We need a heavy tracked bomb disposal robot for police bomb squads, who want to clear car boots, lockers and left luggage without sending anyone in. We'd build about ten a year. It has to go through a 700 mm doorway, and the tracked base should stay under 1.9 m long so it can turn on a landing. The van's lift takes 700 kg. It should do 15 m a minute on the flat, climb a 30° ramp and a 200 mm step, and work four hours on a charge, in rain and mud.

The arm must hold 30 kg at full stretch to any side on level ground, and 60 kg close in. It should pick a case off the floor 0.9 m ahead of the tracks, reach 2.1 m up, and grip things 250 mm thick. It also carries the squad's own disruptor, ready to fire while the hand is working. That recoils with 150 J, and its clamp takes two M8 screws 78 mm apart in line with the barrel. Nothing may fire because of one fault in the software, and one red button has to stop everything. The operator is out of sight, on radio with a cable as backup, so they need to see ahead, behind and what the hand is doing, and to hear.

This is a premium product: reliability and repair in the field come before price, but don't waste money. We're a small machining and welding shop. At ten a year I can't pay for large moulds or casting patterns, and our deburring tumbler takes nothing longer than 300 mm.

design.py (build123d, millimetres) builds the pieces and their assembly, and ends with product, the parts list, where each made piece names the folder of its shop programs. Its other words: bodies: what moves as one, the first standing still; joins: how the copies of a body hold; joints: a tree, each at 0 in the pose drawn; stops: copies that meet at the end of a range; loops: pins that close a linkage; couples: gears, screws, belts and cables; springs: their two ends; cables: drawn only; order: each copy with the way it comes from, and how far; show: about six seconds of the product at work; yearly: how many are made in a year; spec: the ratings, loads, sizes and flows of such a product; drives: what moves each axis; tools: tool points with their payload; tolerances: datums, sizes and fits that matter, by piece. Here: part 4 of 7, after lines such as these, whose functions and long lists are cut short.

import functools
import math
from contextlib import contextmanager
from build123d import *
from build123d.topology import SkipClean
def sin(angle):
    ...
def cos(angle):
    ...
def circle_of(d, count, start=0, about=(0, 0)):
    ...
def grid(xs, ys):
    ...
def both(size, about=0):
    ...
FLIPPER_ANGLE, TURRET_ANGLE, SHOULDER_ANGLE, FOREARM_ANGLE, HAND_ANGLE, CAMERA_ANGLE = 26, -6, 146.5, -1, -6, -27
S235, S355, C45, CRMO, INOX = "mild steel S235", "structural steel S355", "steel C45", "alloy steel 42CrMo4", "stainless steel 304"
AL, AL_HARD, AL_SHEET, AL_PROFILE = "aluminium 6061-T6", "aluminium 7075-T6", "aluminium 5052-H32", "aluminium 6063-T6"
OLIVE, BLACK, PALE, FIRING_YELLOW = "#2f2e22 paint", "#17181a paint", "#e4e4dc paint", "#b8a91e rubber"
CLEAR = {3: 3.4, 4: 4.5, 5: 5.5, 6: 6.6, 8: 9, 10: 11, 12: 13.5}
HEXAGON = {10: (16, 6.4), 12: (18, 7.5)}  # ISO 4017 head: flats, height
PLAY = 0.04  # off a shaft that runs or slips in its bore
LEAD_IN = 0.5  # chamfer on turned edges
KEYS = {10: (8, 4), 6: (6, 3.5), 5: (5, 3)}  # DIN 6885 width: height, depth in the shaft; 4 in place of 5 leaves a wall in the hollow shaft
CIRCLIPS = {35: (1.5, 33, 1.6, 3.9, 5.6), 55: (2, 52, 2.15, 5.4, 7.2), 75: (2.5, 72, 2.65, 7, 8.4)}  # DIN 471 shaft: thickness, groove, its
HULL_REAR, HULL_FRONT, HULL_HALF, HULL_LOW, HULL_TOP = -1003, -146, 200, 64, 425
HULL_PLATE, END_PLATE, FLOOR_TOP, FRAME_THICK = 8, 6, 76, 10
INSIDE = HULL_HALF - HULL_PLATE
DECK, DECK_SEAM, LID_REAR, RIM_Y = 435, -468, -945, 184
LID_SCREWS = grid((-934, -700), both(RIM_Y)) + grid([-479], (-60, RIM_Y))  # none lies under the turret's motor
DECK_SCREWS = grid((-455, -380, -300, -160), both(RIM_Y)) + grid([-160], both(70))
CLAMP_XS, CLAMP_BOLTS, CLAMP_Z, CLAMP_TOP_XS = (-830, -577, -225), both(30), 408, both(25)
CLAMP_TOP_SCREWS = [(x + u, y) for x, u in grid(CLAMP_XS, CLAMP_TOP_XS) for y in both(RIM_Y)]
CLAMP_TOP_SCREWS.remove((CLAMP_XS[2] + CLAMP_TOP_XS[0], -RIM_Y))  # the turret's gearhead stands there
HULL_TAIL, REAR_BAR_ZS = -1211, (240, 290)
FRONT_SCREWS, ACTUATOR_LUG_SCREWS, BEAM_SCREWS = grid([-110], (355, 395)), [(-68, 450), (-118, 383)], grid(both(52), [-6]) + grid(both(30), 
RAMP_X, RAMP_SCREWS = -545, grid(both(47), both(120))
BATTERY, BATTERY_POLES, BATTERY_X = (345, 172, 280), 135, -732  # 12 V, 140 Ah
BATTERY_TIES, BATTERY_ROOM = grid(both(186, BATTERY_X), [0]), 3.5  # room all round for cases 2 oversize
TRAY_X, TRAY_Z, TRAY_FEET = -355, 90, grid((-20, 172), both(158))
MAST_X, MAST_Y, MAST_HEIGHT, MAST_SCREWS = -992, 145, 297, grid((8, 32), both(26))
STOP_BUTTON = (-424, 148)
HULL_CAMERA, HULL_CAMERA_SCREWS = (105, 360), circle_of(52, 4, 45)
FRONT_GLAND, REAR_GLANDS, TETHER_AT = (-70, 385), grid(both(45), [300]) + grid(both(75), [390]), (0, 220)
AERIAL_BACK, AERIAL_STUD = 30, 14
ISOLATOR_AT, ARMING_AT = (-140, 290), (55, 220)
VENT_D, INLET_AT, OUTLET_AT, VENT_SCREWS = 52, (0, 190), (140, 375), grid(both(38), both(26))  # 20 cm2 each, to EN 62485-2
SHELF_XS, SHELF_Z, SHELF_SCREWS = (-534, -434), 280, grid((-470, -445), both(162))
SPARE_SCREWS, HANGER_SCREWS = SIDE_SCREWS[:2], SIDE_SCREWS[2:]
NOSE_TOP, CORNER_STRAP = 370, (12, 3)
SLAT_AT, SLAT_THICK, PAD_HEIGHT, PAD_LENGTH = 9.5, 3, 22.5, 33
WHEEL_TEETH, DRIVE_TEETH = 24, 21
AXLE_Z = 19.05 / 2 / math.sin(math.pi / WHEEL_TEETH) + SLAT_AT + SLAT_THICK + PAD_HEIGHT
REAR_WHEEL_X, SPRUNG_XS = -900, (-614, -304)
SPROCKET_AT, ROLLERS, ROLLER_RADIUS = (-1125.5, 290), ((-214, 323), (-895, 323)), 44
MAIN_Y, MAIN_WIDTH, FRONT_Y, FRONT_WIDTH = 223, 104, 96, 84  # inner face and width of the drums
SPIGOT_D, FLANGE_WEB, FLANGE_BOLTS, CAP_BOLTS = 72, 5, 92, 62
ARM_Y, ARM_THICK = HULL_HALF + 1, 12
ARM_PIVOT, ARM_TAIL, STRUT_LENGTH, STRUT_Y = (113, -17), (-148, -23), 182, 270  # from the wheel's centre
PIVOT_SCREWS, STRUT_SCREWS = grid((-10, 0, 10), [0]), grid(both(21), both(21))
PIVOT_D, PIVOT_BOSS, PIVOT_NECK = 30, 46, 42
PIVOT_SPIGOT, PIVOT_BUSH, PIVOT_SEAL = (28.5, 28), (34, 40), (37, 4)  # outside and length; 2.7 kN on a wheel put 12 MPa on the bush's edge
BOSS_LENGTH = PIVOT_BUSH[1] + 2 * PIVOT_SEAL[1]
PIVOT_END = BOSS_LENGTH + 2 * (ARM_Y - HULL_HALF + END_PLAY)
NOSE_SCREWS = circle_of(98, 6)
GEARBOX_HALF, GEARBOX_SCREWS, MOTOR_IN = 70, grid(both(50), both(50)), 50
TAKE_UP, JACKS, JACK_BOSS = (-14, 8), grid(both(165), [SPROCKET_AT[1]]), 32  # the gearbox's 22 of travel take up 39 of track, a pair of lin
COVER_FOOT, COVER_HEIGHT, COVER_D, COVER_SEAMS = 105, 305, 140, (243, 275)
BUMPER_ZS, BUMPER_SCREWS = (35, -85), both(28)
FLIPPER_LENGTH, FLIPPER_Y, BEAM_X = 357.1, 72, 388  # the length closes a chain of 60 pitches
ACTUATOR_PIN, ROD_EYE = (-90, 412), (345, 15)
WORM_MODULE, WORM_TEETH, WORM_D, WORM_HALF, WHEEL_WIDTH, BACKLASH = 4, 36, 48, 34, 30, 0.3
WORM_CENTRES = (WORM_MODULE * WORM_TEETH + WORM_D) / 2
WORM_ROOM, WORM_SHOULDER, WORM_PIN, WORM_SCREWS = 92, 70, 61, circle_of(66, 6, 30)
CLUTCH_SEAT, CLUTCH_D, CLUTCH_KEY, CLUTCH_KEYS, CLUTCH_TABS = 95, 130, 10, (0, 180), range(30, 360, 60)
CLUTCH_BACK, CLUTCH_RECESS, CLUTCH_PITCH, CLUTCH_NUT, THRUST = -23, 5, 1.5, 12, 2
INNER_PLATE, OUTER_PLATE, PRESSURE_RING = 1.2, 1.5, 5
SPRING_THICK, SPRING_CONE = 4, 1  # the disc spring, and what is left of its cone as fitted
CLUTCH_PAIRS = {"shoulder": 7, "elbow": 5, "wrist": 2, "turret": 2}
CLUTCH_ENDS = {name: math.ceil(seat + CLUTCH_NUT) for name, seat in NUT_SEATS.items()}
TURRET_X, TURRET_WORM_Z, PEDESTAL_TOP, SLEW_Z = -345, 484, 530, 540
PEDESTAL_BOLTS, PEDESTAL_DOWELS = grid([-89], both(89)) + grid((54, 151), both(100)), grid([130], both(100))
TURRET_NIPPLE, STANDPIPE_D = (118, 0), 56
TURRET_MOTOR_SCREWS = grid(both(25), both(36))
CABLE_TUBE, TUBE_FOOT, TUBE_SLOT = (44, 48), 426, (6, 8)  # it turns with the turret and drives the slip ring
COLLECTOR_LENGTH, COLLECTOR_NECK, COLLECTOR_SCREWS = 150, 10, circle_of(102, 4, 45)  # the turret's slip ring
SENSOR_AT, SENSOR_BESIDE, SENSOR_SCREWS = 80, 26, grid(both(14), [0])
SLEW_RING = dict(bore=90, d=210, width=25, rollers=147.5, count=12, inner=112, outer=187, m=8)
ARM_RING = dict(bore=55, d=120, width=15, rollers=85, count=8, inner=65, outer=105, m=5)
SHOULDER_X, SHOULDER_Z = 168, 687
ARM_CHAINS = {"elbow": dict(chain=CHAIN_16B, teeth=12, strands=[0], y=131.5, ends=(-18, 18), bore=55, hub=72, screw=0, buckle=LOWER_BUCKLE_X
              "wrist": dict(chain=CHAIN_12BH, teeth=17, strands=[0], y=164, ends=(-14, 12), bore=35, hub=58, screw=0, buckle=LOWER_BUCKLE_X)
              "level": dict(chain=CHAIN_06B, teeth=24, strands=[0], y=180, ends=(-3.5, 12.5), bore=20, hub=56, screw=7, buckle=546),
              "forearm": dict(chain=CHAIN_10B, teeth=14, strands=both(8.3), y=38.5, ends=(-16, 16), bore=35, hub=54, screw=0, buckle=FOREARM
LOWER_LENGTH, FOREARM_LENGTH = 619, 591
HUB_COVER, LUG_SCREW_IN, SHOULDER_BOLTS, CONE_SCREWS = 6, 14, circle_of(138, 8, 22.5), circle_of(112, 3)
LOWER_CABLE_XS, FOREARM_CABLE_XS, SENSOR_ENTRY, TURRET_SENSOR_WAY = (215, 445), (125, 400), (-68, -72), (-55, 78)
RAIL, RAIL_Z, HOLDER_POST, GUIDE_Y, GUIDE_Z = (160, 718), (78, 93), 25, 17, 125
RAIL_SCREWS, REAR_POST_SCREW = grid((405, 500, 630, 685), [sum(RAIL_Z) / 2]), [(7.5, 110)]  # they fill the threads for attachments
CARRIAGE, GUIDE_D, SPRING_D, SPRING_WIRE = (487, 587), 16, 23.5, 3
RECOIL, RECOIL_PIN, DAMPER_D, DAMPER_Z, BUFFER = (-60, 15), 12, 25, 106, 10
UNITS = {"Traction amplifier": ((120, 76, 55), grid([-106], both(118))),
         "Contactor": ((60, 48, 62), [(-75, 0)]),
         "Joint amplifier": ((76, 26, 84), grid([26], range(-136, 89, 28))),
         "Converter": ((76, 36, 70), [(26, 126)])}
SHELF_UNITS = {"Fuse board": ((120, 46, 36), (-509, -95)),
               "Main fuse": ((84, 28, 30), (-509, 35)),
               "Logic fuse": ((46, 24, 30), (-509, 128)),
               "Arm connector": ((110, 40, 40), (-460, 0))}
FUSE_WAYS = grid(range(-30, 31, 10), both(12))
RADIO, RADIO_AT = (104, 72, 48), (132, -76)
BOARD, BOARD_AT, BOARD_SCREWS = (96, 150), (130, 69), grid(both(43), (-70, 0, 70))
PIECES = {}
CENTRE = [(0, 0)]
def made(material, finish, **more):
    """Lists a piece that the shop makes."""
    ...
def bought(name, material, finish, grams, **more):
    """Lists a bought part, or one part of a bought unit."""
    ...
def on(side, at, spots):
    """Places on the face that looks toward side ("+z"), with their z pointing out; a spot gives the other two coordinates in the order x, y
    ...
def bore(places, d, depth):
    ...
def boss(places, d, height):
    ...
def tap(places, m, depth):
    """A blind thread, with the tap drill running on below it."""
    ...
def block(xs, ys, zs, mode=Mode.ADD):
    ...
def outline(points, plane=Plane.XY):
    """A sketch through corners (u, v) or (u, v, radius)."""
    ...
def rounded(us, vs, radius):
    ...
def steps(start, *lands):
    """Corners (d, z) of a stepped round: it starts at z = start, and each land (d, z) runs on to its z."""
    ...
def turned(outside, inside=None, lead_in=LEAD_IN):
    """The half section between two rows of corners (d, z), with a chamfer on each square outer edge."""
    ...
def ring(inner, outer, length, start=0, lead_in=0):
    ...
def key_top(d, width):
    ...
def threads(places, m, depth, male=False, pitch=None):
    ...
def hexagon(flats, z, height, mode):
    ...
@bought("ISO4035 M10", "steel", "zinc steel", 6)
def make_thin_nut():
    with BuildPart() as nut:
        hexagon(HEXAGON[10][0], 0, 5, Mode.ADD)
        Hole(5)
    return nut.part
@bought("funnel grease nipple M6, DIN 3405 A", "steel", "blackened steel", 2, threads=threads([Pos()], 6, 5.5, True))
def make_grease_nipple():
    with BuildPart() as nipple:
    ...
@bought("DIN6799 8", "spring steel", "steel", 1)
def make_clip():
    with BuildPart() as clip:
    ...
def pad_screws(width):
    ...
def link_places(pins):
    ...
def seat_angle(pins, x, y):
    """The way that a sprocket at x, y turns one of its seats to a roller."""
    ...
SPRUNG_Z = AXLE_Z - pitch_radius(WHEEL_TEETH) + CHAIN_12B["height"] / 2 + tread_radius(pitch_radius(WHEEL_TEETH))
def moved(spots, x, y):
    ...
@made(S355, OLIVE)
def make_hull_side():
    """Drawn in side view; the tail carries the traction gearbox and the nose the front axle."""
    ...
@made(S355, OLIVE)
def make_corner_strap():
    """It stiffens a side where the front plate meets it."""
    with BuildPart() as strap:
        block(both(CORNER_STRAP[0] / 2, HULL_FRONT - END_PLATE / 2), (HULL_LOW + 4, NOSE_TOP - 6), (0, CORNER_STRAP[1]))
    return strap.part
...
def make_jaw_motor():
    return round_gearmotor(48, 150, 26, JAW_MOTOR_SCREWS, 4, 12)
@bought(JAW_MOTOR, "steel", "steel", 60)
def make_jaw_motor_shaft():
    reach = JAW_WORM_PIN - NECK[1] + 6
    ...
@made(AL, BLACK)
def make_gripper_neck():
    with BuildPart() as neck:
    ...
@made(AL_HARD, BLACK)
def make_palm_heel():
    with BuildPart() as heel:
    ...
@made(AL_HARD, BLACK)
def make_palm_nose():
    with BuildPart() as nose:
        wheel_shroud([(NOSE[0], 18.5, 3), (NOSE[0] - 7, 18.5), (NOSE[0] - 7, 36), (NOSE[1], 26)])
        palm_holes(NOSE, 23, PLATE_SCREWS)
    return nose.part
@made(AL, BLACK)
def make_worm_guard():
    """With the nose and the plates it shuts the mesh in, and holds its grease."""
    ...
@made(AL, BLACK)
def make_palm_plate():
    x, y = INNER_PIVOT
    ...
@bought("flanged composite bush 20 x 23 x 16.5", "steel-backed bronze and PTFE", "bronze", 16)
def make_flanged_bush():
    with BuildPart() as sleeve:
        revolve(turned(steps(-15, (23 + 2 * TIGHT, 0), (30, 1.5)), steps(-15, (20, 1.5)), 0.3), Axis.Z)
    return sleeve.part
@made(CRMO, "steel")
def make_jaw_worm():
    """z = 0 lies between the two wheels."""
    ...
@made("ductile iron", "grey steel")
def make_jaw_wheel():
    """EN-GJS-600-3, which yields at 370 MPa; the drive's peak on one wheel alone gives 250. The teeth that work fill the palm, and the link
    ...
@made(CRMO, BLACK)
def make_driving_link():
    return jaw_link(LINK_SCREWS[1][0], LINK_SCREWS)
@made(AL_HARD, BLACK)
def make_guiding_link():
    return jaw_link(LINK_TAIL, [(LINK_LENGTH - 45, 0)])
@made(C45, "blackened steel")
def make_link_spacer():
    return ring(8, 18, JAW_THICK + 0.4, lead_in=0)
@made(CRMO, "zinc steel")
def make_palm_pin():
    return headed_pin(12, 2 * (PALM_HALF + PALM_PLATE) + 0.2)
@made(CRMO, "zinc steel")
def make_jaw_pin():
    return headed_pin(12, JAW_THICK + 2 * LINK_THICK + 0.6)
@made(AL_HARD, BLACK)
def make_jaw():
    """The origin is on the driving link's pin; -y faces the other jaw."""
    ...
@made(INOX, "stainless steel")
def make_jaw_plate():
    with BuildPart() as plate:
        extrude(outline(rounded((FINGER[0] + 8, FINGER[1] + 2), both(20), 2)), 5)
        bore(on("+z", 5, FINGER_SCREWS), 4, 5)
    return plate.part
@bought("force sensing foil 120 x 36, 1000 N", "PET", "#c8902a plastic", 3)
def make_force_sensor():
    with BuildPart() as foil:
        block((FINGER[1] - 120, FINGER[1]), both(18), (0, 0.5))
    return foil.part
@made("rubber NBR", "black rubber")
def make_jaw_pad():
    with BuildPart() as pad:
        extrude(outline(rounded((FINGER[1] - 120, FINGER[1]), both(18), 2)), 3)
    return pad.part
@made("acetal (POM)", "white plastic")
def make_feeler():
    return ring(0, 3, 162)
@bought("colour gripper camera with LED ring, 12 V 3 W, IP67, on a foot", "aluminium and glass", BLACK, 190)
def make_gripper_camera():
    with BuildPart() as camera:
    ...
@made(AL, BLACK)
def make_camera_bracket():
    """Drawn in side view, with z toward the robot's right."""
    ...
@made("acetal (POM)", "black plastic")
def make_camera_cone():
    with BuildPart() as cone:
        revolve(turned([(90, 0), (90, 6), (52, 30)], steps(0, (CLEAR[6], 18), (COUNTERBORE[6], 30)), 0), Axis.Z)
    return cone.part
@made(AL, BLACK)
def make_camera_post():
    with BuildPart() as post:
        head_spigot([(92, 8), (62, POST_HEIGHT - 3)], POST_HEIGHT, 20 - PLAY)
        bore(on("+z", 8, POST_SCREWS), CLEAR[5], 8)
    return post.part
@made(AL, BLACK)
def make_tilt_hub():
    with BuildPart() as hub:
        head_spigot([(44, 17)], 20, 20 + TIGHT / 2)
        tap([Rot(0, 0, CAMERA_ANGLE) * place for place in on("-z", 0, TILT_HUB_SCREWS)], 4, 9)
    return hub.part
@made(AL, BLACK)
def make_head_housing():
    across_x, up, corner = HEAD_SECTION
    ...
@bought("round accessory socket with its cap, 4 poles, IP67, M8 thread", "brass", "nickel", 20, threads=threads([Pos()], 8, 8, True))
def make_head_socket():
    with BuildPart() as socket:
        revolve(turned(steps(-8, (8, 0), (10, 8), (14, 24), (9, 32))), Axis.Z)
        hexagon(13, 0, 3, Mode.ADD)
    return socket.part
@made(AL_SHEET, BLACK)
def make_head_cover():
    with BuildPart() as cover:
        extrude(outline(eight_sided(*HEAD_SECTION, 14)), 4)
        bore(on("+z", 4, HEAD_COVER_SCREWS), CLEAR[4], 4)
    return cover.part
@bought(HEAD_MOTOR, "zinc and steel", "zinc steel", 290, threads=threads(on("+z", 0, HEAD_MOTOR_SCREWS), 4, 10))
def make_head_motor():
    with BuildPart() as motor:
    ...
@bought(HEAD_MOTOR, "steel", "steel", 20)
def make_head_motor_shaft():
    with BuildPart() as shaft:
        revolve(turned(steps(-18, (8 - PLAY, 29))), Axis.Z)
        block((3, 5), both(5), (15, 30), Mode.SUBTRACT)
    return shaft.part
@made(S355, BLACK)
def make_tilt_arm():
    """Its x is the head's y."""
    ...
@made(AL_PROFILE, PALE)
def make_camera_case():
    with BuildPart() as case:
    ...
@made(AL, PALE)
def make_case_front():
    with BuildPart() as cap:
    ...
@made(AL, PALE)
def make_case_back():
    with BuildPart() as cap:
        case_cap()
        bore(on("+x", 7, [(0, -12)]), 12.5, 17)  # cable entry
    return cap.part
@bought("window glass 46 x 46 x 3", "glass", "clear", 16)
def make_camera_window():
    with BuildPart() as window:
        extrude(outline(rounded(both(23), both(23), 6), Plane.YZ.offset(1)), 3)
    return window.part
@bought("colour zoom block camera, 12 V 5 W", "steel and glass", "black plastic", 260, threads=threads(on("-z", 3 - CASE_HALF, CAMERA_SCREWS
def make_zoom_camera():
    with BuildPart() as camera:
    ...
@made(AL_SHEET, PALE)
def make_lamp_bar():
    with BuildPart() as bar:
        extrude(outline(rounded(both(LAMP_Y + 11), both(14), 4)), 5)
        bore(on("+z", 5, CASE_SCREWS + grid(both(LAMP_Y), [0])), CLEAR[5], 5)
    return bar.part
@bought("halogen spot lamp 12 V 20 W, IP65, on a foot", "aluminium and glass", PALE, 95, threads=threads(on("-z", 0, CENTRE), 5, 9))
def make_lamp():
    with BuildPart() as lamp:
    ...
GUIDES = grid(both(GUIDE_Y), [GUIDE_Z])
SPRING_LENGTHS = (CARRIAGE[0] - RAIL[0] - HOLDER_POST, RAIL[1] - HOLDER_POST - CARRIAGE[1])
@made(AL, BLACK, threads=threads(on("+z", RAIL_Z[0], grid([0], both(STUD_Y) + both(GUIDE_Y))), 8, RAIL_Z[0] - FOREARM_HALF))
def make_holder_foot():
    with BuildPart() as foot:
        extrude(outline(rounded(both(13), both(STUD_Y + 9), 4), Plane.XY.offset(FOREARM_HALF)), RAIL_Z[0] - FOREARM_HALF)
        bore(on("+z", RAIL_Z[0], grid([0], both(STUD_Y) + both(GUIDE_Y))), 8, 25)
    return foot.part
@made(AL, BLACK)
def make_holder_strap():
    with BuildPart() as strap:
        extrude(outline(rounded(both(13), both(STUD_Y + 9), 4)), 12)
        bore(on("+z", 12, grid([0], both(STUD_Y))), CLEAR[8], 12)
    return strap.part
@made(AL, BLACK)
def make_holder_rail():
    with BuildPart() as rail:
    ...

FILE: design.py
FIRING_TERMINAL = on("+y", 30, [(0, 170)])


def holder_post(top, rear=False):
    with BuildPart() as post:
        extrude(outline([(-30, RAIL_Z[1]), (30, RAIL_Z[1]), (30, top, 8), (-30, top, 8)], Plane.YZ), HOLDER_POST / 2, both=True)
        bore(on("+x", HOLDER_POST / 2, GUIDES), GUIDE_D, 18)
        tap(on("-z", RAIL_Z[1], grid([0], both(GUIDE_Y))) + FIRING_TERMINAL * rear, 8, 17)
        if rear:
            bore(on("+x", HOLDER_POST / 2, [(0, DAMPER_Z)]), CLEAR[8], HOLDER_POST)
            tap(on("-y", -30, REAR_POST_SCREW), 5, 7)
    return post.part


@made(AL, BLACK)
def make_holder_rear_post():
    return holder_post(194, True)


@made(AL, BLACK)
def make_holder_front_post():
    return holder_post(143)


@made(INOX, "stainless steel")
def make_guide_rod():
    return ring(GUIDE_D - 3, GUIDE_D, RAIL[1] - RAIL[0] - 2 * HOLDER_POST + 35.8)


@made(AL, "aluminium")
def make_recoil_carriage():
    """The disruptor's barrel clamp is screwed to its top."""
    with BuildPart() as carriage:
        block(CARRIAGE, both(31), (GUIDE_Z - 30, GUIDE_Z + 26))
        block((CARRIAGE[0] + 22, CARRIAGE[1] - 22), both(31), (GUIDE_Z - 13, GUIDE_Z + 26), Mode.SUBTRACT)
        bore(on("+x", CARRIAGE[1], GUIDES), GUIDE_D + 0.5, 100)
        tap(on("+z", GUIDE_Z + 26, grid((CARRIAGE[0] + 11, CARRIAGE[1] - 11), [0])) + on("-x", CARRIAGE[0], [(0, DAMPER_Z)]), 8, 14)
    return carriage.part


# A shot of 150 J is braked in 50 mm by 3 kN, which the holder's clamps and the elbow bear; the springs only bring the carriage back.
DAMPER = "self-compensating hydraulic shock absorber, damped both ways, 250 J a stroke, stroke 80, M8 studs"
DAMPER_LENGTH = SPRING_LENGTHS[0] + RECOIL[0] - BUFFER


@bought(DAMPER, "steel", "blackened steel", 520, threads=threads([Pos(0, 0, -HOLDER_POST + 2)], 8, 14, True))
def make_damper_body():
    """Along z from the rear post."""
    with BuildPart() as body:
        revolve(turned(steps(-HOLDER_POST - 12, (8, 0), (DAMPER_D, DAMPER_LENGTH))), Axis.Z)
        bore([Pos(0, 0, DAMPER_LENGTH)], 12.1, 125)
    return body.part


@bought(DAMPER, "steel", "chrome", 120, threads=threads([Pos(0, 0, SPRING_LENGTHS[0] + 11)], 8, 11, True))
def make_damper_rod():
    with BuildPart() as rod:
        revolve(turned(steps(DAMPER_LENGTH - 55, (12, SPRING_LENGTHS[0]), (8, SPRING_LENGTHS[0] + 11))), Axis.Z)
    return rod.part


@bought("buffer ring 12.5 x 24 x 10", "rubber NBR", "black rubber", 4)
def make_recoil_buffer():
    return ring(12.5, 24, BUFFER)


@made("spring steel", "zinc steel")
def make_recoil_spring():
    return ring(SPRING_D - 2 * SPRING_WIRE, SPRING_D, SPRING_LENGTHS[0])


@made("spring steel", "zinc steel")
def make_return_spring():
    return ring(SPRING_D - 2 * SPRING_WIRE, SPRING_D, SPRING_LENGTHS[1])


@functools.cache
def make_stud(m, length):
    return ring(0, m, length, -length, LEAD_IN)


@functools.cache
def make_lock_nut(m):
    flats, height, collar = {8: (13, 6.8, 9.2)}[m]
    with BuildPart() as nut:
        hexagon(flats, 0, height, Mode.ADD)
        revolve(turned([(0.94 * flats, height), (0.8 * flats, collar)], lead_in=0), Axis.Z)
        Hole(m / 2)
    return nut.part


# ---- Supply and control ----


def ears(size):
    return grid(both(size[0] / 2 + 6), [0])


def bus_sockets(name):
    """CAN in and out, M8 x 1, on the back of an amplifier."""
    length, _, height = UNITS[name][0]
    return on("-x", -length / 2 - 8, grid([0], (height - 10, height - 24)))

def boxed_unit(size, fins=0, outlets=(), bus=()):
    """A cased unit with two fixing ears, a socket at each end of its top, and smaller outlets or bus sockets."""
    length, width, height = size
    with BuildPart() as unit:
        block(both(length / 2), both(width / 2), (0, height))
        block(both(length / 2 + 11), both(10), (0, 3))
        bore(on("+z", 3, ears(size)), CLEAR[4], 3)
        boss(on("+z", height, grid(both(length / 2 - 13), [0])), 18, 8)
        if outlets:
            boss(outlets, 8, 8)
        if bus:
            boss([place * Pos(0, 0, -8) for place in bus], 11, 8)
            bore(bus, 8, 7)
        for k in range(fins):
            block(both(length / 2 - 26), both(1, (k + 0.5) * width / fins - width / 2), (height, height + 10))
    return unit.part


@bought("four-quadrant dc servo amplifier 24 V, 50 A, 100 A peak, CAN in and out, with brake output", "aluminium", "aluminium", 900,
        threads=threads(bus_sockets("Traction amplifier"), 8, 7, pitch=1))
def make_traction_amplifier():
    return boxed_unit(UNITS["Traction amplifier"][0], 9, bus=bus_sockets("Traction amplifier"))


@bought("four-quadrant dc servo amplifier 24 V, 30 A, 60 A peak, CAN in and out, with brake output, IP65", "aluminium", "aluminium", 260)
def make_joint_amplifier():
    return boxed_unit(UNITS["Joint amplifier"][0], 3, bus=bus_sockets("Joint amplifier"))


@bought("CAN terminating plug 120 ohm, M8 x 1", "brass", "nickel", 8, threads=threads([Pos()], 8, 6, True, 1))
def make_bus_terminator():
    with BuildPart() as terminator:
        revolve(turned(steps(-6, (8, 0), (11, 14))), Axis.Z)
    return terminator.part


@bought("gas-tight dc contactor 200 A, coil 12 V 4 W", "PBT-GF30 V0", "black plastic", 430)
def make_contactor():
    return boxed_unit(UNITS["Contactor"][0])


@bought("main fuse 200 A 32 V in its holder, ignition protected", "PBT-GF30 V0", "red plastic", 120)
def make_main_fuse():
    return boxed_unit(SHELF_UNITS["Main fuse"][0])


@bought("blade fuse 30 A 32 V in its holder, ignition protected", "PBT-GF30 V0", "red plastic", 30)
def make_logic_fuse():
    return boxed_unit(SHELF_UNITS["Logic fuse"][0])


ISOLATOR_POLES = grid(both(14), [0])


@bought("battery isolator switch 250 A 32 V, removable key, IP67, neck M20 x 1.5", "PBT-GF30 V0", "black plastic", 240, threads=threads([Pos()], 20, 14, True, 1.5))
def make_battery_isolator():
    """Drawn with its key taken out."""
    with BuildPart() as isolator:
        revolve(turned(steps(-14, (20, 0), (52, 45))), Axis.Z)
        bore(on("-z", -14, CENTRE), 11, 12)
        boss(on("+z", 45, ISOLATOR_POLES), 10, 14)
    return isolator.part


@bought("fused distribution block 32 V, 200 A, with a minus bar and 14 two-pole outlets, ignition protected", "PBT-GF30 V0", "grey plastic", 380)
def make_fuse_board():
    return boxed_unit(SHELF_UNITS["Fuse board"][0], outlets=on("+z", SHELF_UNITS["Fuse board"][0][2], FUSE_WAYS))


@bought("coded modular connector with lever, for power 40 A, signals, video and a screened firing pair", "PBT-GF30 V0", "grey plastic", 300)
def make_arm_connector():
    return boxed_unit(SHELF_UNITS["Arm connector"][0])


@bought("dc converter 24 V to 12 V 150 W with charge controller 20 A", "aluminium", "aluminium", 420)
def make_converter():
    return boxed_unit(UNITS["Converter"][0], 4)


@bought("data radio with video switch and transmitter, 12 V 20 W", "aluminium", "aluminium", 600)
def make_radio():
    return boxed_unit(RADIO, 8)


@bought("sealed lead battery 12 V 140 Ah, 345 x 172 x 280", "lead and ABS", "grey plastic", 42000)
def make_battery():
    with BuildPart() as battery:
        extrude(outline(rounded(both(BATTERY[0] / 2), both(BATTERY[1] / 2), 6)), BATTERY[2])
        boss(on("+z", BATTERY[2], grid(both(BATTERY_POLES), [0])), 20, 8)
    return battery.part


@made(S235, "zinc steel")
def make_battery_clamp():
    with BuildPart() as clamp:
        extrude(outline(rounded(both(198, BATTERY_X), both(35), 8)), 6)
        bore(on("+z", 6, BATTERY_TIES), CLEAR[8], 6)
    return clamp.part


@made(AL_SHEET, "aluminium")
def make_electronics_tray():
    with BuildPart() as tray:
        extrude(outline(rounded(both(182), both(168), 8)), 6)
        bore(on("+z", 6, TRAY_FEET), CLEAR[5], 6)
        bore(on("+z", 6, [ear for size, spots in UNITS.values() for spot in spots for ear in moved(ears(size), *spot)] + moved([ear[::-1] for ear in ears(RADIO)], *RADIO_AT)), 4, 6)
        bore(on("+z", 6, moved(BOARD_SCREWS, *BOARD_AT)), 3, 6)
    return tray.part


SHELF_HANGER = dict(points=[(INSIDE - 40, SHELF_Z - 4), (INSIDE, SHELF_Z - 4), (INSIDE, 398)], thick=4, radius=4, ys=both((SHELF_XS[1] - SHELF_XS[0]) / 2))
SHELF_X = sum(SHELF_XS) / 2


@made(S235, "zinc steel")
def make_shelf_hanger():
    """Its x runs across the hull, and its holes suit either side."""
    with BuildPart() as hanger:
        folded(**SHELF_HANGER)
        for side in (1, -1):
            bore(on("+x", INSIDE, [(side * (x - SHELF_X), z) for x, z in HANGER_SCREWS]), 5, 4)
            bore(on("+z", SHELF_Z, [(y, side * (x - SHELF_X)) for x, y in SHELF_SCREWS if y > 0]), 5, 4)
    return hanger.part


@made(AL_SHEET, "aluminium")
def make_fuse_shelf():
    """With the lid off, a hand reaches the fuses and the arm's connector on it."""
    with BuildPart() as shelf:
        extrude(outline(rounded(SHELF_XS, both(170), 6)), 6)
        bore(on("+z", 6, SHELF_SCREWS), CLEAR[5], 6)
        bore(on("+z", 6, [spot for size, at in SHELF_UNITS.values() for spot in moved([ear[::-1] for ear in ears(size)], *at)]), 4, 6)
    return shelf.part


@bought("rubber mount with steel sleeve, 5.3 x 18 x 14", "steel and rubber", "black rubber", 8)
def make_tray_mount():
    return ring(5.3, 18, TRAY_Z - FLOOR_TOP)


@bought("aluminium spacer 3.2 x 6 x 8", "aluminium", "aluminium", 1)
def make_board_spacer():
    return ring(3.2, 6, 8)


@made("FR4", "green plastic")
def make_controller_board():
    with BuildPart() as board:
        block(both(BOARD[0] / 2), both(BOARD[1] / 2), (0, 1.6))
        bore(on("+z", 1.6, BOARD_SCREWS), 3.2, 1.6)
    return board.part


STOP = "sealed all-metal mushroom switch for emergency stop, M22, IP67, twist release, 2 NC"


@bought(STOP, "zinc", "chrome", 60, threads=threads([Pos()], 22, 10, True, 1.5))
def make_stop_button_base():
    with BuildPart() as base:
        revolve(turned(steps(-42, (19, -10), (22, 0), (32, 14), (20, 26))), Axis.Z)
    return base.part


@bought(STOP, "PA6", "#c0281e plastic", 15)
def make_stop_button_head():
    with BuildPart() as head:
        revolve(turned([(26, 26), (40, 32), (40, 40), (30, 45)]), Axis.Z)
    return head.part


# ---- Cable fittings ----


@bought("two-pole firing terminal, spring clamps, M8 stud", "PA6", "black plastic", 20, threads=threads([Pos()], 8, 9, True))
def make_firing_terminal():
    with BuildPart() as terminal:
        revolve(turned(steps(-9, (8, 0), (22, 16))), Axis.Z)
    return terminal.part


# ---- Where each copy goes, what it moves with, and when it is fitted ----

PLACES, BODIES, JOINS, JOINTS, COUPLES, LOOPS, DRIVES, CABLES, STEPS = {}, {"hull": []}, [], [], [], [], [], [], [[]]
X, Y, Z, HERE = Vector(1, 0, 0), Vector(0, 1, 0), Vector(0, 0, 1), Location()
FLIP = Rot(180, 0, 0)
SIDES = {"right": -1, "left": 1}
SCREW_KINDS = {"Cap": ("ISO4762", "blackened steel"), "Button": ("ISO7380", "stainless steel"), "Sunk": ("ISO10642", "zinc steel"), "Set": ("ISO4026", "zinc steel"),
               "Hexagon": ("ISO4017", "zinc steel")}
BEARINGS = {"6205": (25, 52, 15, 128), "6207": (35, 72, 17, 290), "3904": (20, 37, 13, 50), "6813": (65, 85, 10, 130)}


def way(place, direction=Z):
    return (place * Pos(direction)).position - place.position


def point(place, *at):
    return tuple((place * Pos(*at)).position)


def across(x, y, z, side=-1, turn=0):
    """A place whose z runs across the robot, toward that side; its x is raised by turn."""
    return Location(Plane((x, y, z), x_dir=(cos(turn), 0, sin(turn)), z_dir=(0, side, 0)))


def lay(name, body, place):
    PLACES.setdefault(name, []).append(place)
    BODIES.setdefault(body, []).append(f"{name}-{len(PLACES[name])}")
    return BODIES[body][-1]


def step(copies, come):
    """come: the move, or moves, that would take the copies out again; or how they are closed in place."""
    if isinstance(come, str):
        STEPS[-1].append({"put": copies, "in_place": come})
    elif isinstance(come, list):
        STEPS[-1].append({"put": copies, "path": [tuple(move) for move in come]})
    else:
        STEPS[-1].append({"put": copies, **({"from": tuple(come.normalized()), "travel": round(come.length)} if STEPS[-1] else {})})


def put(name, body, place, come=150, **joins):
    """Fits one copy; a number for come is a move along its own z. joins: press=copy, weld=[copies] and so on."""
    copy = lay(name, body, place)
    step([copy], way(place) * come if isinstance(come, (int, float)) else come)
    JOINS.extend([copy, other, kind] for kind, others in joins.items() for other in ([others] if isinstance(others, str) else others))
    return copy


def put_unit(parts, place, come):
    """Fits the parts of one bought unit, given as {piece: body}."""
    copies = [lay(name, body, place) for name, body in parts.items()]
    step(copies, way(place) * come if isinstance(come, (int, float)) else come)
    return copies


@contextmanager
def aside(name, come):
    """A group that is built on the bench and then fitted as one."""
    STEPS.append([])
    yield
    built = STEPS.pop()
    STEPS[-1].append({"group": name, "steps": built})
    step(["@" + name], come)

def screws(kind, m, length, body, frame, places, clear=5, then=None):
    """then: a move that takes them out sideways once they are clear."""
    name = f"{kind} screw M{m}x{length}"
    PIECES[name] = {"bought": f"{SCREW_KINDS[kind][0]} M{m}x{length}", "finish": SCREW_KINDS[kind][1]}
    batches = {}
    for place in places:
        batches.setdefault(tuple(round(v, 6) for v in way(frame * place)), []).append(lay(name, body, frame * place))
    for direction, copies in batches.items():
        out = Vector(direction) * (length + clear)
        step(copies, [out, then] if then else out)


def washer_and_screw(m, length, outer, body, place, clear=5, kind="Button"):
    thick, sort = (5, "hardened washer DIN 6340") if m > 10 else (3, "large washer")
    name = f"Washer {m}x{outer}x{thick}"
    PIECES[name] = {"bought": f"{sort} M{m}, {outer} x {thick}", "material": "steel", "finish": "zinc steel"}
    put(name, body, place, 20 + clear)
    screws("Hexagon" if m > 10 else kind, m, length, body, place, [Pos(0, 0, thick)], clear)


def bush(inner, outer, length, body, place, seat, come=60):
    name = f"Bush {inner}x{outer}x{length}"
    PIECES[name] = {"bought": f"wrapped composite bush {inner} x {outer} x {length}", "material": "steel-backed bronze and PTFE", "finish": "bronze"}
    return put(name, body, place, come, press=seat)


def thrust_washer(d, outer, thick, body, place):
    name = f"Thrust washer {d}x{outer}x{thick}"
    PIECES[name] = {"bought": f"thrust washer {d} x {outer} x {thick}", "material": "steel-backed bronze and PTFE", "finish": "bronze"}
    put(name, body, place, 100)


def circlip(d, body, place, shaft):
    thick, groove, width, *_ = CIRCLIPS[d]
    PIECES[f"Circlip {d}"] = {"bought": f"shaft circlip DIN 471 {d} x {thick}, groove {groove} x {width}", "material": "spring steel", "finish": "blackened steel", "flexible": True}
    put(f"Circlip {d}", body, place, 20, snap=shaft)


def dowel(d, length, body, place, come, seats):
    name = f"Dowel {d}x{length}"
    PIECES[name] = {"bought": f"hardened dowel pin ISO8734 {d} m6 x {length}", "material": "bearing steel 100Cr6", "finish": "blackened steel"}
    return put(name, body, place, come, press=seats)


def grommet(inner, hole, wall, body, place, seat):
    name = f"Grommet {inner}x{hole}x{wall}"
    PIECES[name] = {"bought": f"push-in rubber grommet, {f'bore {inner}' if inner else 'blind'}, hole {hole}, wall {wall}", "material": "rubber EPDM", "finish": "black rubber"}
    put(name, body, place, wall + 4, snap=seat)


def magnet(d, height, body, place, seat):
    PIECES[f"Magnet {d}x{height}"] = {"bought": f"MAGNET {d}x{height}"}
    put(f"Magnet {d}x{height}", body, place * Pos(0, 0, -height), 10, glue=seat)


def key(d, width, length, body, place):
    name = f"Key {width}x{KEYS[width][0]}x{length}"
    PIECES[name] = {"bought": f"parallel key DIN6885 B {width} x {KEYS[width][0]} x {length}", "material": C45, "finish": "steel"}
    return put(name, body, place * Pos(d / 2 - KEYS[width][1], 0, 0), way(place, X) * 12)


def bearing(number, inner_body, outer_body, place, come=40):
    """Gives the inner and the outer ring."""
    inner, outer, width, grams = BEARINGS[number]
    parts = {f"Bearing inner {inner}x{outer}x{width}": inner_body, f"Bearing outer {inner}x{outer}x{width}": outer_body}
    for name, share in zip(parts, (0.35, 0.65)):
        own = {"bought": f"sealed {'double-row angular contact ' * (number[0] == '3')}ball bearing {number}-2RS, {inner} x {outer} x {width}", "material": "bearing steel", "finish": "ground steel", "grams": round(grams * share)}
        PIECES[name] = {"bought": f"BEARING {number}"} if number == "6205" else own
    return put_unit(parts, place, come)


def pin_and_clip(name, grip, body, place):
    put(name, body, place, grip + 10)
    put("Clip", body, place * Pos(0, 0, -grip - 1.05), way(place, X) * -18)


def hinge(moves, on_body, place, limits=None, **more):
    """A joint about the place's z, named after the body that it moves."""
    JOINTS.append({"name": moves, "type": "hinge", "on": on_body, "moves": moves, "at": tuple(place.position), "axis": tuple(way(place)), **({"range": limits} if limits else {}), **more})


def drive(joint, fixed, moving, rated, peak, speed, **more):
    # The actuator, jaws, pan and tilt have no brake: their screw or worm locks itself
    DRIVES.append({"joint": joint, "by": [fixed, moving], "rated": rated, "peak": peak, "speed": speed, "brake": True, **more})


FIXED_WHEELS = {"rear wheel": ((REAR_WHEEL_X, AXLE_Z), "Rear axle", "Road drum", "Wheel flange"),
                "front roller": (ROLLERS[0], "Roller axle", "Return roller", None), "rear roller": (ROLLERS[1], "Roller axle", "Return roller", None)}


def flanges(name, body, place, width):
    for face in (place * Pos(0, 0, width), place * FLIP):
        put(name, body, face, 40)
        screws("Button", 8, 16, body, face, on("+z", FLANGE_WEB, circle_of(FLANGE_BOLTS, 4)))


def hub_cap(body, place, width):
    put("Hub cap", body, place * Pos(0, 0, width + FLANGE_WEB), 30)
    screws("Button", 5, 12, body, place, on("+z", width + FLANGE_WEB + 3, circle_of(CAP_BOLTS, 3, 15)))


def idle_wheel(name, flange, body, carrier, place, width):
    """A drum or roller on two bearings. It slides on to its stub axle, where the end screw clamps the inner rings and their spacer."""
    end = width - 10 * bool(flange)
    with aside(body, way(place) * 150):
        drum = put(name, body, place)
        JOINS.append([bearing("6205", carrier, body, place * Pos(0, 0, -FLANGE_WEB), -40)[1], drum, "press"])
        put(f"{name} spacer", carrier, place * Pos(0, 0, 15 - FLANGE_WEB))
        JOINS.append([bearing("6205", carrier, body, place * Pos(0, 0, end - 15), 50)[1], drum, "press"])
        if flange:
            flanges(flange, body, place, width)
    washer_and_screw(10, 20, 30, carrier, place * Pos(0, 0, end))
    if flange:
        hub_cap(body, place, width)
    hinge(body, carrier, across(*place.position, 1))
    return drum


def track(name, pins, width, body, place):
    """The pads are screwed to the slats on the bench; a connecting link then closes the chain round its wheels."""
    with aside(f"{name.lower()} track {len(PLACES.get(f'{name} chain', [])) + 1}", "wound"):
        belt = put(f"{name} chain", body, place)
        runs = {}
        for link in link_places(pins)[::2]:
            runs.setdefault(round(link.orientation.Z, 2), []).append(place * link * Pos(0, -SLAT_AT - SLAT_THICK, 0))
        for slats in runs.values():
            with aside(f"{name.lower()} pads {len(PLACES.get(f'{name} pad', [])) + 1}", way(slats[0], Y) * -30):
                plates = [lay(f"{name} pad plate", body, slat * on("-y", 0, CENTRE)[0]) for slat in slats]
                pads = [lay(f"{name} pad", body, slat) for slat in slats]
                for copies in (plates, pads):
                    step(copies, way(slats[0], Y) * -30)
            JOINS.extend([pad, plate, "overmould"] for pad, plate in zip(pads, plates))
            screws("Button", 6, 8, body, HERE, [slat * hole for slat in slats for hole in on("+y", SLAT_THICK, pad_screws(width - 4))], 25)
    return belt


def fit_hull():
    """MIG welded in a jig."""
    floor = put("Hull floor", "hull", Pos(0, 0, FLOOR_TOP - END_PLATE))
    put("Battery nest", "hull", Pos(0, 0, FLOOR_TOP), weld=floor)
    sides = [put("Hull side", "hull", across(0, y, 0), Y * y, weld=floor) for y in (-INSIDE, HULL_HALF)]
    for x, (wall, side) in grid(SPRUNG_XS, list(zip(sides, SIDES.values()))):
        put("Arm pivot", "hull", across(x + ARM_PIVOT[0], side * HULL_HALF, SPRUNG_Z + ARM_PIVOT[1], side), 50, weld=[wall, floor])
    for wall, y in zip(sides, (-HULL_HALF, HULL_HALF + CORNER_STRAP[1])):
        put("Corner strap", "hull", across(0, y, 0), Y * y, weld=wall)
    ends = [put(name, "hull", on("+x", x, CENTRE)[0], Z * 400, weld=[floor, *sides]) for name, x in (("Hull front", HULL_FRONT - END_PLATE), ("Hull back", HULL_REAR))]
    put("Deck frame", "hull", Pos(0, 0, HULL_TOP - FRAME_THICK), weld=sides + ends)
    for y in (-35.5, 35.5 + HULL_PLATE):
        put("Actuator lug", "hull", across(0, y, 0), X * 250, weld=ends[0])
    put("Rear bar", "hull", on("+x", HULL_TAIL - HULL_PLATE, CENTRE)[0], -100, weld=sides)
    for place in on("-x", HULL_REAR, JACKS):
        put("Jack boss", "hull", place, Z * 200, weld=ends[1])
    screws("Button", 6, 8, "hull", HERE, on("+x", HULL_FRONT, FRONT_SCREWS) + on("+y", 35.5 + HULL_PLATE, ACTUATOR_LUG_SCREWS) + on("-y", -35.5 - HULL_PLATE, ACTUATOR_LUG_SCREWS))
    screws("Button", 5, 6, "hull", HERE, on("+y", HULL_HALF, SPARE_SCREWS) + on("-y", -HULL_HALF, SPARE_SCREWS))
    for place in on("+x", HULL_FRONT, [HULL_CAMERA]) + on("-x", HULL_REAR, [(0, HULL_CAMERA[1])]):
        put("Hull camera", "hull", place, 250)
        screws("Button", 5, 12, "hull", place, on("+z", 5, HULL_CAMERA_SCREWS))
    for place in on("+x", HULL_FRONT, [FRONT_GLAND]) + on("-x", HULL_REAR, REAR_GLANDS):
        put("Gland", "hull", place, [way(place) * 60, Z * 200])
    for place in (on("+x", HULL_FRONT, [INLET_AT])[0], on("-x", HULL_REAR, [OUTLET_AT])[0] * Rot(0, 0, 180)):
        put("Battery vent", "hull", place, 100)
        screws("Button", 4, 8, "hull", place, on("+z", 3, VENT_SCREWS))
    put("Tether socket", "hull", on("-x", HULL_REAR, [TETHER_AT])[0], 250)
    put("Arming switch", "hull", on("-x", HULL_REAR, [ARMING_AT])[0], 250)
    put("Drain valve", "hull", on("-z", FLOOR_TOP - END_PLATE, [(TURRET_X, 0)])[0], 40)
    for ((x, z), axle, *_), side in grid(FIXED_WHEELS.values(), (-1, 1)):
        put(axle, "hull", across(x, side * HULL_HALF, z, side))
        washer_and_screw(12, 25, 35, "hull", across(x, side * INSIDE, z, -side), 60)


def fit_traction(name, side):
    """A jack screw pushes the gearbox back to tension the track. Gives the drive sprocket."""
    body, unit = f"{name} track", Pos(SPROCKET_AT[0], side * INSIDE, SPROCKET_AT[1]) * Rot(0, 0, 90 - 90 * side)
    axis = across(SPROCKET_AT[0], side * MAIN_Y, SPROCKET_AT[1], side, seat_angle(MAIN_PINS, *SPROCKET_AT))
    jack = on("-x", SPROCKET_AT[0] + GEARBOX_HALF + HEXAGON[10][1], JACKS)[side > 0]
    with aside(f"{name} jack", [X * -40, Z * 200]):
        screws("Hexagon", 10, 35, "hull", jack, [HERE])
        put("Thin nut", "hull", on("-x", HULL_REAR - JACK_BOSS, JACKS)[side > 0], -40)
    motor = [lay("Traction motor", "hull", unit), lay("Traction shaft", body, axis)]
    step(motor, [Y * -134 * side, Z * 400])
    for place in on("+y", HULL_PLATE, GEARBOX_SCREWS):
        washer_and_screw(10, 25, 30, "hull", unit * place, kind="Hexagon")
    key(35, 10, 50, body, axis * Pos(0, 0, MAIN_WIDTH / 2))
    sprocket = put("Drive sprocket", body, axis)
    screws("Set", 8, 20, body, axis, on("+x", key_top(35, 10) + 20, [(0, MAIN_WIDTH / 2)]))
    washer_and_screw(10, 20, 44, body, axis * Pos(0, 0, DRIVE_SEAT))
    foot = unit * Pos(0, -MOTOR_IN, COVER_FOOT)
    put("Motor cover", "hull", foot, 320)
    put("Motor lid", "hull", foot * Pos(0, 0, COVER_HEIGHT))
    screws("Button", 5, 12, "hull", foot, radial(COVER_D, 18, 4, 45) + radial(COVER_D, COVER_HEIGHT - 8, 4, 45))
    for z in BUMPER_ZS:
        place = Pos(SPROCKET_AT[0] - GEARBOX_HALF - 30, side * (INSIDE - MOTOR_IN), SPROCKET_AT[1] + z)
        put("Bumper", "hull", place, X * -80)
        screws("Cap", 8, 16, "hull", place, on("-x", 27, grid(BUMPER_SCREWS, [0])))
    hinge(body, "hull", across(*axis.position, 1))
    drive(body, *motor, 170, 400, 250)
    return sprocket


def fit_sprung_wheel(label, side, x, turn):
    """A wheel on a lever, with a spring strut at the lever's tail. Gives the drum."""
    arm, face = f"{label} arm", side * (ARM_Y + ARM_THICK)
    pivot = across(x + ARM_PIVOT[0], side * HULL_HALF, SPRUNG_Z + ARM_PIVOT[1], side)
    tail_x, tail_z = x + ARM_TAIL[0], SPRUNG_Z + ARM_TAIL[1]
    thrust_washer(PIVOT_D, PIVOT_BOSS, 1, "hull", pivot)
    with aside(arm, Y * side * 150):
        lever = put("Left swing arm" if side > 0 else "Right swing arm", arm, across(x, side * ARM_Y, SPRUNG_Z, side))
        foot = pivot * Pos(0, 0, ARM_Y - HULL_HALF)
        sleeve = put("Arm boss", arm, foot, 40, weld=lever)
        bush(PIVOT_D, *PIVOT_BUSH, arm, foot * Pos(0, 0, PIVOT_SEAL[1]), sleeve)
        for end in (foot * FLIP, foot * Pos(0, 0, BOSS_LENGTH)):
            put("Pivot seal", arm, end * Pos(0, 0, -PIVOT_SEAL[1]), 20, press=sleeve)
        put("Sprung axle", arm, across(x, face, SPRUNG_Z, side))
        put("Strut post", arm, across(tail_x, face, tail_z, side))
        screws("Sunk", 12, 30, arm, HERE, [across(u, side * ARM_Y, z, -side) for u, z in ((x, SPRUNG_Z), (tail_x, tail_z))])
    thrust_washer(PIVOT_D, PIVOT_BOSS, 1, "hull", pivot * Pos(0, 0, PIVOT_END - 1))
    put("Pivot cap", "hull", pivot * Pos(0, 0, PIVOT_END))
    screws("Button", 5, 12, "hull", pivot, on("+z", PIVOT_END + 4, PIVOT_SCREWS))
    bracket = across(tail_x, side * HULL_HALF, tail_z + STRUT_LENGTH, side)
    put("Strut bracket", "hull", bracket)
    screws("Button", 8, 16, "hull", bracket, on("+z", STRUT_FLANGE, STRUT_SCREWS))
    eye = across(tail_x, side * STRUT_Y, tail_z + STRUT_LENGTH)
    strut = put_unit({"Strut shroud": f"{label} shroud", "Strut body": f"{label} strut"}, eye, Y * side * 100)
    for body, z in (("hull", tail_z + STRUT_LENGTH), (arm, tail_z)):
        washer_and_screw(8, 16, 24, body, across(tail_x, side * (STRUT_Y + 10.2), z, side))
    hinge(arm, "hull", across(*pivot.position, 1), [0, 8], holds_by=strut)  # the strut's spring carries the load
    hinge(f"{label} shroud", "hull", eye)
    hinge(f"{label} strut", f"{label} shroud", Pos(eye.position), [0, 40], type="slide")
    LOOPS.append({"between": [f"{label} strut", arm], "at": [tail_x, side * STRUT_Y, tail_z], "axis": [0, 1, 0]})
    return idle_wheel("Road drum", "Wheel flange", f"{label} wheel", arm, across(x, side * MAIN_Y, SPRUNG_Z, side, turn), MAIN_WIDTH)


def fit_running_gear():
    flipper = across(0, 0, AXLE_Z, -1, FLIPPER_ANGLE)
    turn = seat_angle(MAIN_PINS, 0, AXLE_Z) % (360 / WHEEL_TEETH) + 360 / WHEEL_TEETH
    inner_sprockets = {}
    with aside("front frame", X * 300):
        tube = put("Pivot tube", "front tracks", flipper)
        arms = [put("Flipper arm", "front tracks", flipper * Pos(0, 0, z), z, weld=tube) for z in (FLIPPER_Y, -FLIPPER_Y - ARM_THICK)]
        front = flipper * on("+x", BEAM_X, CENTRE)[0] * Rot(0, 0, -90)
        beam = put("Flipper beam", "front tracks", front, weld=arms)
        for z in (10.5, -10.5 - HULL_PLATE):
            put("Rod lug", "front tracks", flipper * Pos(0, 0, z), way(flipper, Y) * 100, weld=beam)
        screws("Button", 8, 12, "front tracks", front, on("+z", ARM_THICK, BEAM_SCREWS))
        for side, y in grid((-1, 1), (3, TUBE_HALF - 30)):
            bush(35, 39, 30, "front tracks", across(0, side * y, AXLE_Z, side), tube, 120)
        for name, side in SIDES.items():
            place = across(0, side * FRONT_Y, AXLE_Z, side, turn)
            with aside(f"{name} flipper sprocket", Y * side * 40):
                inner_sprockets[name] = put("Flipper sprocket", f"{name} front axle", place)
                flanges("Wheel flange", f"{name} front axle", place, FRONT_WIDTH)
    span = actuator_span(FLIPPER_ANGLE)
    mount = across(ACTUATOR_PIN[0], 0, ACTUATOR_PIN[1], -1, math.degrees(math.atan2(span.Y, span.X)))
    case, sleeve, rod = put_unit({"Actuator housing": "actuator", "Actuator sleeve": "actuator sleeve", "Actuator rod": "actuator rod"}, mount, Z * 200)
    pin_and_clip("Actuator pin", 87.5, "hull", mount * Pos(0, 0, 43.5) * Rot(0, 0, 180))
    pin_and_clip("Rod pin", 37.5, "front tracks", flipper * Pos(*ROD_EYE, 18.5))
    hinge("front tracks", "hull", flipper, [-15 - FLIPPER_ANGLE, 45 - FLIPPER_ANGLE])
    for name, side in SIDES.items():
        axle, nose = f"{name} front axle", across(0, side * HULL_HALF, AXLE_Z, side)
        shaft_at, inner_at, outer_at = (across(0, side * y, AXLE_Z, side, turn) for y in (0, FRONT_Y, MAIN_Y))
        with aside(f"{name} half shaft", Y * side * 260):
            housing = put("Nose housing", "hull", nose)
            inner, outer = bearing("6207", axle, "hull", nose * Pos(0, 0, -HULL_PLATE), -40)
            JOINS.append([outer, housing, "press"])
            put("Half shaft", axle, shaft_at, -150, press=inner)
            put("Shim ring", axle, nose * Pos(0, 0, -HULL_PLATE - 5), -220)
            key(35, 10, 50, axle, inner_at * Pos(0, 0, FRONT_WIDTH / 2))
            key(35, 10, 50, axle, outer_at * Pos(0, 0, MAIN_WIDTH / 2))
        screws("Cap", 6, 12, "hull", nose, on("+z", 5.5, NOSE_SCREWS))
        with aside(f"{name} front sprocket", Y * side * 150):
            wheels = {axle: put("Front sprocket", axle, outer_at)}
            flanges("Wheel flange", axle, outer_at, MAIN_WIDTH)
        washer_and_screw(10, 20, 44, axle, outer_at * Pos(0, 0, FRONT_SEAT))
        hub_cap(axle, outer_at, MAIN_WIDTH)
        screws("Set", 8, 20, axle, shaft_at, on("+x", key_top(35, 10) + 20, [(0, FRONT_Y + FRONT_WIDTH / 2), (0, MAIN_Y + MAIN_WIDTH / 2)]))
        hinge(axle, "hull", across(*nose.position, 1))
        tip_x, _, tip_z = point(flipper, FLIPPER_LENGTH, 0, 0)
        put("Tip axle", "front tracks", across(tip_x, side * (FLIPPER_Y + ARM_THICK), tip_z, side))
        washer_and_screw(12, 25, 35, "front tracks", across(tip_x, side * FLIPPER_Y, tip_z, -side))
        tip = idle_wheel("Tip drum", "Tip flange", f"{name} tip wheel", "front tracks", across(tip_x, side * FRONT_Y, tip_z, side, 20), FRONT_WIDTH)
        sprocket = fit_traction(name, side)
        for label, ((x, z), _, *pieces) in FIXED_WHEELS.items():
            wheels[f"{name} {label}"] = idle_wheel(*pieces, f"{name} {label}", "hull", across(x, side * MAIN_Y, z, side, 15), MAIN_WIDTH)
        for label, x, angle in zip(("second", "third"), SPRUNG_XS, (30, 0)):
            wheels[f"{name} {label} wheel"] = fit_sprung_wheel(f"{name} {label}", side, x, angle)
        belt = track("Front", FRONT_PINS, FRONT_WIDTH, "front tracks", flipper * Pos(0, 0, -side * (FRONT_Y + FRONT_WIDTH / 2)))
        main = track("Main", MAIN_PINS, MAIN_WIDTH, "hull", across(0, side * (MAIN_Y + MAIN_WIDTH / 2), 0))
        COUPLES.extend({"follows": joint, "drive": f"{name} track", "between": [wheel, sprocket], "belt": main} for joint, wheel in wheels.items())
        COUPLES.append({"follows": f"{name} tip wheel", "drive": axle, "between": [tip, inner_sprockets[name]], "belt": belt})
    hinge("actuator", "hull", mount)
    stroke = [round(actuator_span(angle).length - span.length) for angle in (45, -15)]
    hinge("actuator rod", "actuator", mount * Rot(0, 90, 0), stroke, type="slide")
    hinge("actuator sleeve", "actuator", mount * Rot(0, 90, 0), [end / 2 for end in stroke], type="slide")
    COUPLES.append({"follows": "actuator sleeve", "drive": "actuator rod", "ratio": 0.5, "between": [sleeve, rod], "unit": True})
    LOOPS.append({"between": ["actuator rod", "front tracks"], "at": point(flipper, *ROD_EYE, 0), "axis": [0, 1, 0]})
    drive("actuator rod", case, rod, 10000, 12000, 20)


def fit_lid():
    """It slides in from the left, under the turret's motor, so it comes off with the arm in place."""
    put("Lid gasket", "hull", Pos(0, 0, HULL_TOP), [Z * 3, Y * 420])
    with aside("lid", [Z * 3, Y * 420]):
        put("Battery lid", "hull", Pos(0, 0, HULL_TOP + 2))
        put("Lid rib", "hull", Pos(RAMP_X, 0, DECK), 100)
        screws("Button", 5, 10, "hull", Pos(RAMP_X, 0, DECK), on("+z", 2, RAMP_SCREWS))
    screws("Sunk", 6, 20, "hull", HERE, on("+z", DECK, LID_SCREWS))
    for x, side in grid(CLAMP_XS, (-1, 1)):
        place = Pos(x, side * (HULL_HALF + 4), DECK + 4) * Rot(0, 0, 90 - 90 * side) * FLIP
        put("Lid clamp", "hull", place, Y * side * 180)
        screws("Button", 8, 12, "hull", place, on("-y", 0, grid(CLAMP_BOLTS, [DECK + 4 - CLAMP_Z])))
        screws("Button", 6, 10, "hull", HERE, on("+z", DECK + 4, [spot for spot in moved(grid(CLAMP_TOP_XS, [side * RIM_Y]), x, 0) if spot in CLAMP_TOP_SCREWS]), then=Y * side * 180)


def fit_masts():
    for (name, side), whip in zip(SIDES.items(), ("Data aerial", "Video aerial")):
        place = Pos(MAST_X, side * MAST_Y, HULL_TOP)
        with aside(f"{name} mast", Z * 320):  # TIG welded
            foot = put("Mast foot", "hull", place)
            uprights = [put("Mast upright", "hull", place * across(0, y, 6), Z * 50, weld=foot) for y in (-7, 13)]
            put("Mast top", "hull", place * Pos(0, 0, 6 + MAST_HEIGHT), weld=uprights)
        screws("Button", 6, 16, "hull", place, on("+z", 6, MAST_SCREWS))
        put(whip, "hull", place * Pos(-AERIAL_BACK, 0, 10 + MAST_HEIGHT))
        nut(8, "hull", place * Pos(-AERIAL_BACK, 0, 6 + MAST_HEIGHT) * FLIP, 20)


PIVOT = Pos(TURRET_X, 0, 0)
TURRET = PIVOT * Rot(0, 0, TURRET_ANGLE)
BOX = TURRET * Pos(SHOULDER_X, 0, SHOULDER_Z)
ELBOW = BOX * Pos(LOWER_LENGTH * cos(SHOULDER_ANGLE), 0, LOWER_LENGTH * sin(SHOULDER_ANGLE))
WRIST = ELBOW * Pos(FOREARM_LENGTH * cos(FOREARM_ANGLE), 0, FOREARM_LENGTH * sin(FOREARM_ANGLE))
LOWER_ARM, FOREARM = BOX * Rot(0, -SHOULDER_ANGLE, 0), ELBOW * Rot(0, -FOREARM_ANGLE, 0)
AHEAD, LEFT = way(TURRET, X), way(TURRET, Y)


def along(joint, y, turn, side=1):
    """A place on a joint's axis."""
    return joint * across(0, y, 0, side, turn)


def fit_ring(name, size, inner_body, outer_body, place, inner_turn=0, come=60):
    """A crossed roller ring, with its outer ring screwed down."""
    copies = [lay(f"{name} bearing outer", outer_body, place), lay(f"{name} bearing inner", inner_body, place * Rot(0, 0, inner_turn))]
    step(copies, way(place) * come)
    screws("Cap", size["m"], 20 if size is ARM_RING else 25, outer_body, place, on("+z", size["width"] - size["m"] - 0.5, ring_holes(size, "outer")))


def fit_clutch(name, hub_name, d, shaft, body, place, mesh):
    """The wheel and its plates are squeezed against the hub's flange. A circlip takes the wheel's thrust one way, a shoulder or thrust washer the other. Gives the wheel."""
    for turn in CLUTCH_KEYS:
        key(d, 10, 50, body, place * Pos(0, 0, CLUTCH_KEY) * Rot(0, 0, turn))
    with aside(f"{name} clutch", way(place) * 100):
        hub = put(hub_name, body, place)
        put("Encoder ring", body, place * Pos(0, 0, CLUTCH_BACK), -20, glue=hub)
        wheel = put("Worm wheel", body, mesh, 100)
        z = WHEEL_WIDTH / 2
        pack = [("Inner clutch plate", place, INNER_PLATE), ("Outer clutch plate", mesh, OUTER_PLATE)] * CLUTCH_PAIRS[name]
        for piece, frame, thick in pack + [("Pressure ring", place, PRESSURE_RING), ("Disc spring", place, SPRING_THICK + SPRING_CONE), ("Clutch nut", place, CLUTCH_NUT)]:
            put(piece, body, frame * Pos(0, 0, z), 70)
            z += thick
    circlip(d, body, place * Pos(0, 0, CLUTCH_ENDS[name]), shaft)
    return wheel


def worm_place(mesh):
    """The worm lies over the wheel's +y side, with its own x toward the wheel."""
    return mesh * Location(Plane((0, WORM_CENTRES, 0), x_dir=(0, -1, 0), z_dir=(1, 0, 0)))


def fit_worm(body, carrier, place, come, adapter=None):
    """adapter: the housing at the motor's end, if that is fitted already. Gives the worm and its two housings."""
    housings = []
    with aside(body, come):
        worm = put("Worm", body, place)
        for housing, end in ((adapter, place * Pos(0, 0, -WORM_ROOM)), (None, place * Pos(0, 0, WORM_ROOM) * FLIP)):
            cone, cup = put_unit({"Taper bearing cone": body, "Taper bearing cup": carrier}, end * Pos(0, 0, 5.75), -40)
            if not housing:
                housing = put("Worm housing", carrier, end, -40)
                put("Worm shim", carrier, end, -20)
            housings.append(housing)
            JOINS.extend([[cone, worm, "press"], [cup, housing, "press"]])
    hinge(body, carrier, place)
    return worm, housings


def pin_worm(body, place, worm):
    dowel(6, 32, body, place * on("-x", 16, [(0, -WORM_PIN)])[0], 33, worm)


def fit_deck():
    with aside("turret deck", Z * 200):
        deck = put("Turret deck", "hull", Pos(0, 0, HULL_TOP))  # deck, pedestal, turret gearhead and the shoulder box's plates are bedded on flange sealant
        grommet(3, 11, DECK - HULL_TOP, "hull", PIVOT * Pos(*TURRET_SENSOR_WAY, DECK), deck)
        put("Gland", "hull", Pos(*DECK_GLAND, DECK))
        put_unit({"Stop button base": "hull", "Stop button head": "hull"}, Pos(*STOP_BUTTON, DECK), 80)
        step([lay("Turret slip ring stator", "hull", PIVOT * Pos(0, 0, HULL_TOP)), lay("Turret slip ring rotor", "turret", TURRET * Pos(0, 0, HULL_TOP))], Z * -40)
        screws("Cap", 5, 14, "hull", PIVOT, on("-z", HULL_TOP - 5, COLLECTOR_SCREWS))
    screws("Sunk", 8, 20, "hull", HERE, on("+z", DECK, DECK_SCREWS))
    return deck


def fit_turret():
    deck = fit_deck()
    mesh = Location(Plane((TURRET_X, 0, TURRET_WORM_Z), x_dir=(0, 1, 0), z_dir=(0, 0, -1)))
    cross, foot = worm_place(mesh), PIVOT * Pos(0, 0, DECK)
    pedestal = put("Pedestal", "hull", foot)
    worm, housings = fit_worm("turret worm", "hull", cross, Z * 130)
    for place in PEDESTAL_WORM_DOWELS:
        dowel(6, 24, "hull", foot * place * Pos(0, 0, -24), 30, [pedestal, housings[place.position.Y > 0]])
    screws("Button", 6, 30, "hull", foot, on("+y", 108, moved(WORM_SCREWS, *PEDESTAL_WORM)))
    screws("Sunk", 6, 30, "hull", foot, on("-y", -108, moved(WORM_SCREWS, *PEDESTAL_WORM)))
    motor = [lay(name, "hull", Pos(cross.position)) for name in ("Turret gearhead", "Turret motor", "Turret motor brake")] + [lay("Turret motor shaft", "turret worm", cross * Pos(0, 0, -112) * FLIP)]
    step(motor, Y * -150)
    screws("Cap", 6, 90, "hull", foot, on("-y", -184, moved(TURRET_MOTOR_SCREWS, *PEDESTAL_WORM)))
    pin_worm("turret worm", cross * Rot(0, 0, 180), worm)
    top, down = PIVOT * Pos(0, 0, PEDESTAL_TOP), TURRET * Pos(0, 0, TURRET_WORM_Z) * FLIP
    with aside("slewing unit", [X * -12, Z * 150]):
        plate = put("Pedestal top", "hull", top)
        put("Grease nipple", "hull", top * Pos(*TURRET_NIPPLE, 12), 20)
        fit_ring("Slewing", SLEW_RING, "turret", "hull", PIVOT * Pos(0, 0, SLEW_Z), TURRET_ANGLE)
        shaft = put("Turret shaft", "turret", down)
        screws("Cap", 8, 20, "turret", TURRET, on("-z", SLEW_Z - 9, ring_holes(SLEW_RING, "inner")))
        sensor = top * Pos(0, SENSOR_AT, 0) * FLIP
        put("Turret encoder head", "hull", sensor)
        screws("Cap", 4, 12, "hull", sensor, on("+z", 6, SENSOR_SCREWS))
        wheel = fit_clutch("turret", "Turret clutch hub", 75, shaft, "turret", down, mesh)
    for spot in PEDESTAL_DOWELS:
        dowel(8, 24, "hull", top * Pos(*spot, -12), 40, [pedestal, plate])
    screws("Cap", 8, 120, "hull", top, on("+z", 12, PEDESTAL_BOLTS))
    put("Standpipe", "hull", foot, 160, glue=deck)  # set in flange sealant
    spacer = put("Turret spacer", "turret", TURRET * Pos(0, 0, SLEW_Z + SLEW_RING["width"]))
    put("Cable tube", "turret", TURRET * Pos(0, 0, TUBE_FOOT), 160, glue=spacer)  # retaining compound
    hinge("turret", "hull", PIVOT * Pos(0, 0, SLEW_Z), [-200 - TURRET_ANGLE, 200 - TURRET_ANGLE])
    COUPLES.append({"follows": "turret worm", "drive": "turret", "ratio": -WORM_TEETH, "between": [worm, wheel]})
    drive("turret", motor[0], motor[-1], 400, 600, 12)


def fit_tube(name, body, joint, turn, ends, size, come):
    with aside(name.lower(), come):
        tube = put(name, body, along(joint, 0, turn))
        bush(*size, body, along(joint, ends[0], turn), tube, -60)
        bush(*size, body, along(joint, ends[1] - size[2], turn), tube)
    return tube


def fit_sprocket(name, body, joint, turn, come=120, clear=150, then=None):
    """Its spline or key takes the torque; the set screw only keeps it in line."""
    row, place = ARM_CHAINS[name], along(joint, ARM_CHAINS[name]["y"], turn)
    if name == "level":
        key(row["bore"], 6, 16, body, place * Pos(0, 0, sum(row["ends"]) / 2))
    sprocket = put(f"{name.title()} sprocket", body, place, come)
    tip = key_top(row["bore"], 6) if name == "level" else (row["bore"] - PLAY) / 2
    screws("Set", 5, 8, body, place, on("+x", tip + 8, [(0, row["screw"])]), clear, then)
    return sprocket


def fit_cover(name, hub, body, place, cone=True, bush_at=None):
    """It is bedded on flange sealant."""
    face = place * Pos(0, 0, hub["width"])
    with aside(f"{name.lower()} {len(PLACES.get(name, [])) + 1}", way(face) * 140):
        cover = put(name, body, face)
        if bush_at is not None:
            bush(20, 23, 10, body, face * Pos(0, 0, bush_at), cover)
        if cone:
            put("Joint cone", body, face * Pos(0, 0, HUB_COVER))
            screws("Sunk", 5, 16, body, face, on("-z", 0, CONE_SCREWS))
    screws("Button", 5, 16, body, face, on("+z", HUB_COVER, cover_screws(hub)))
    return cover
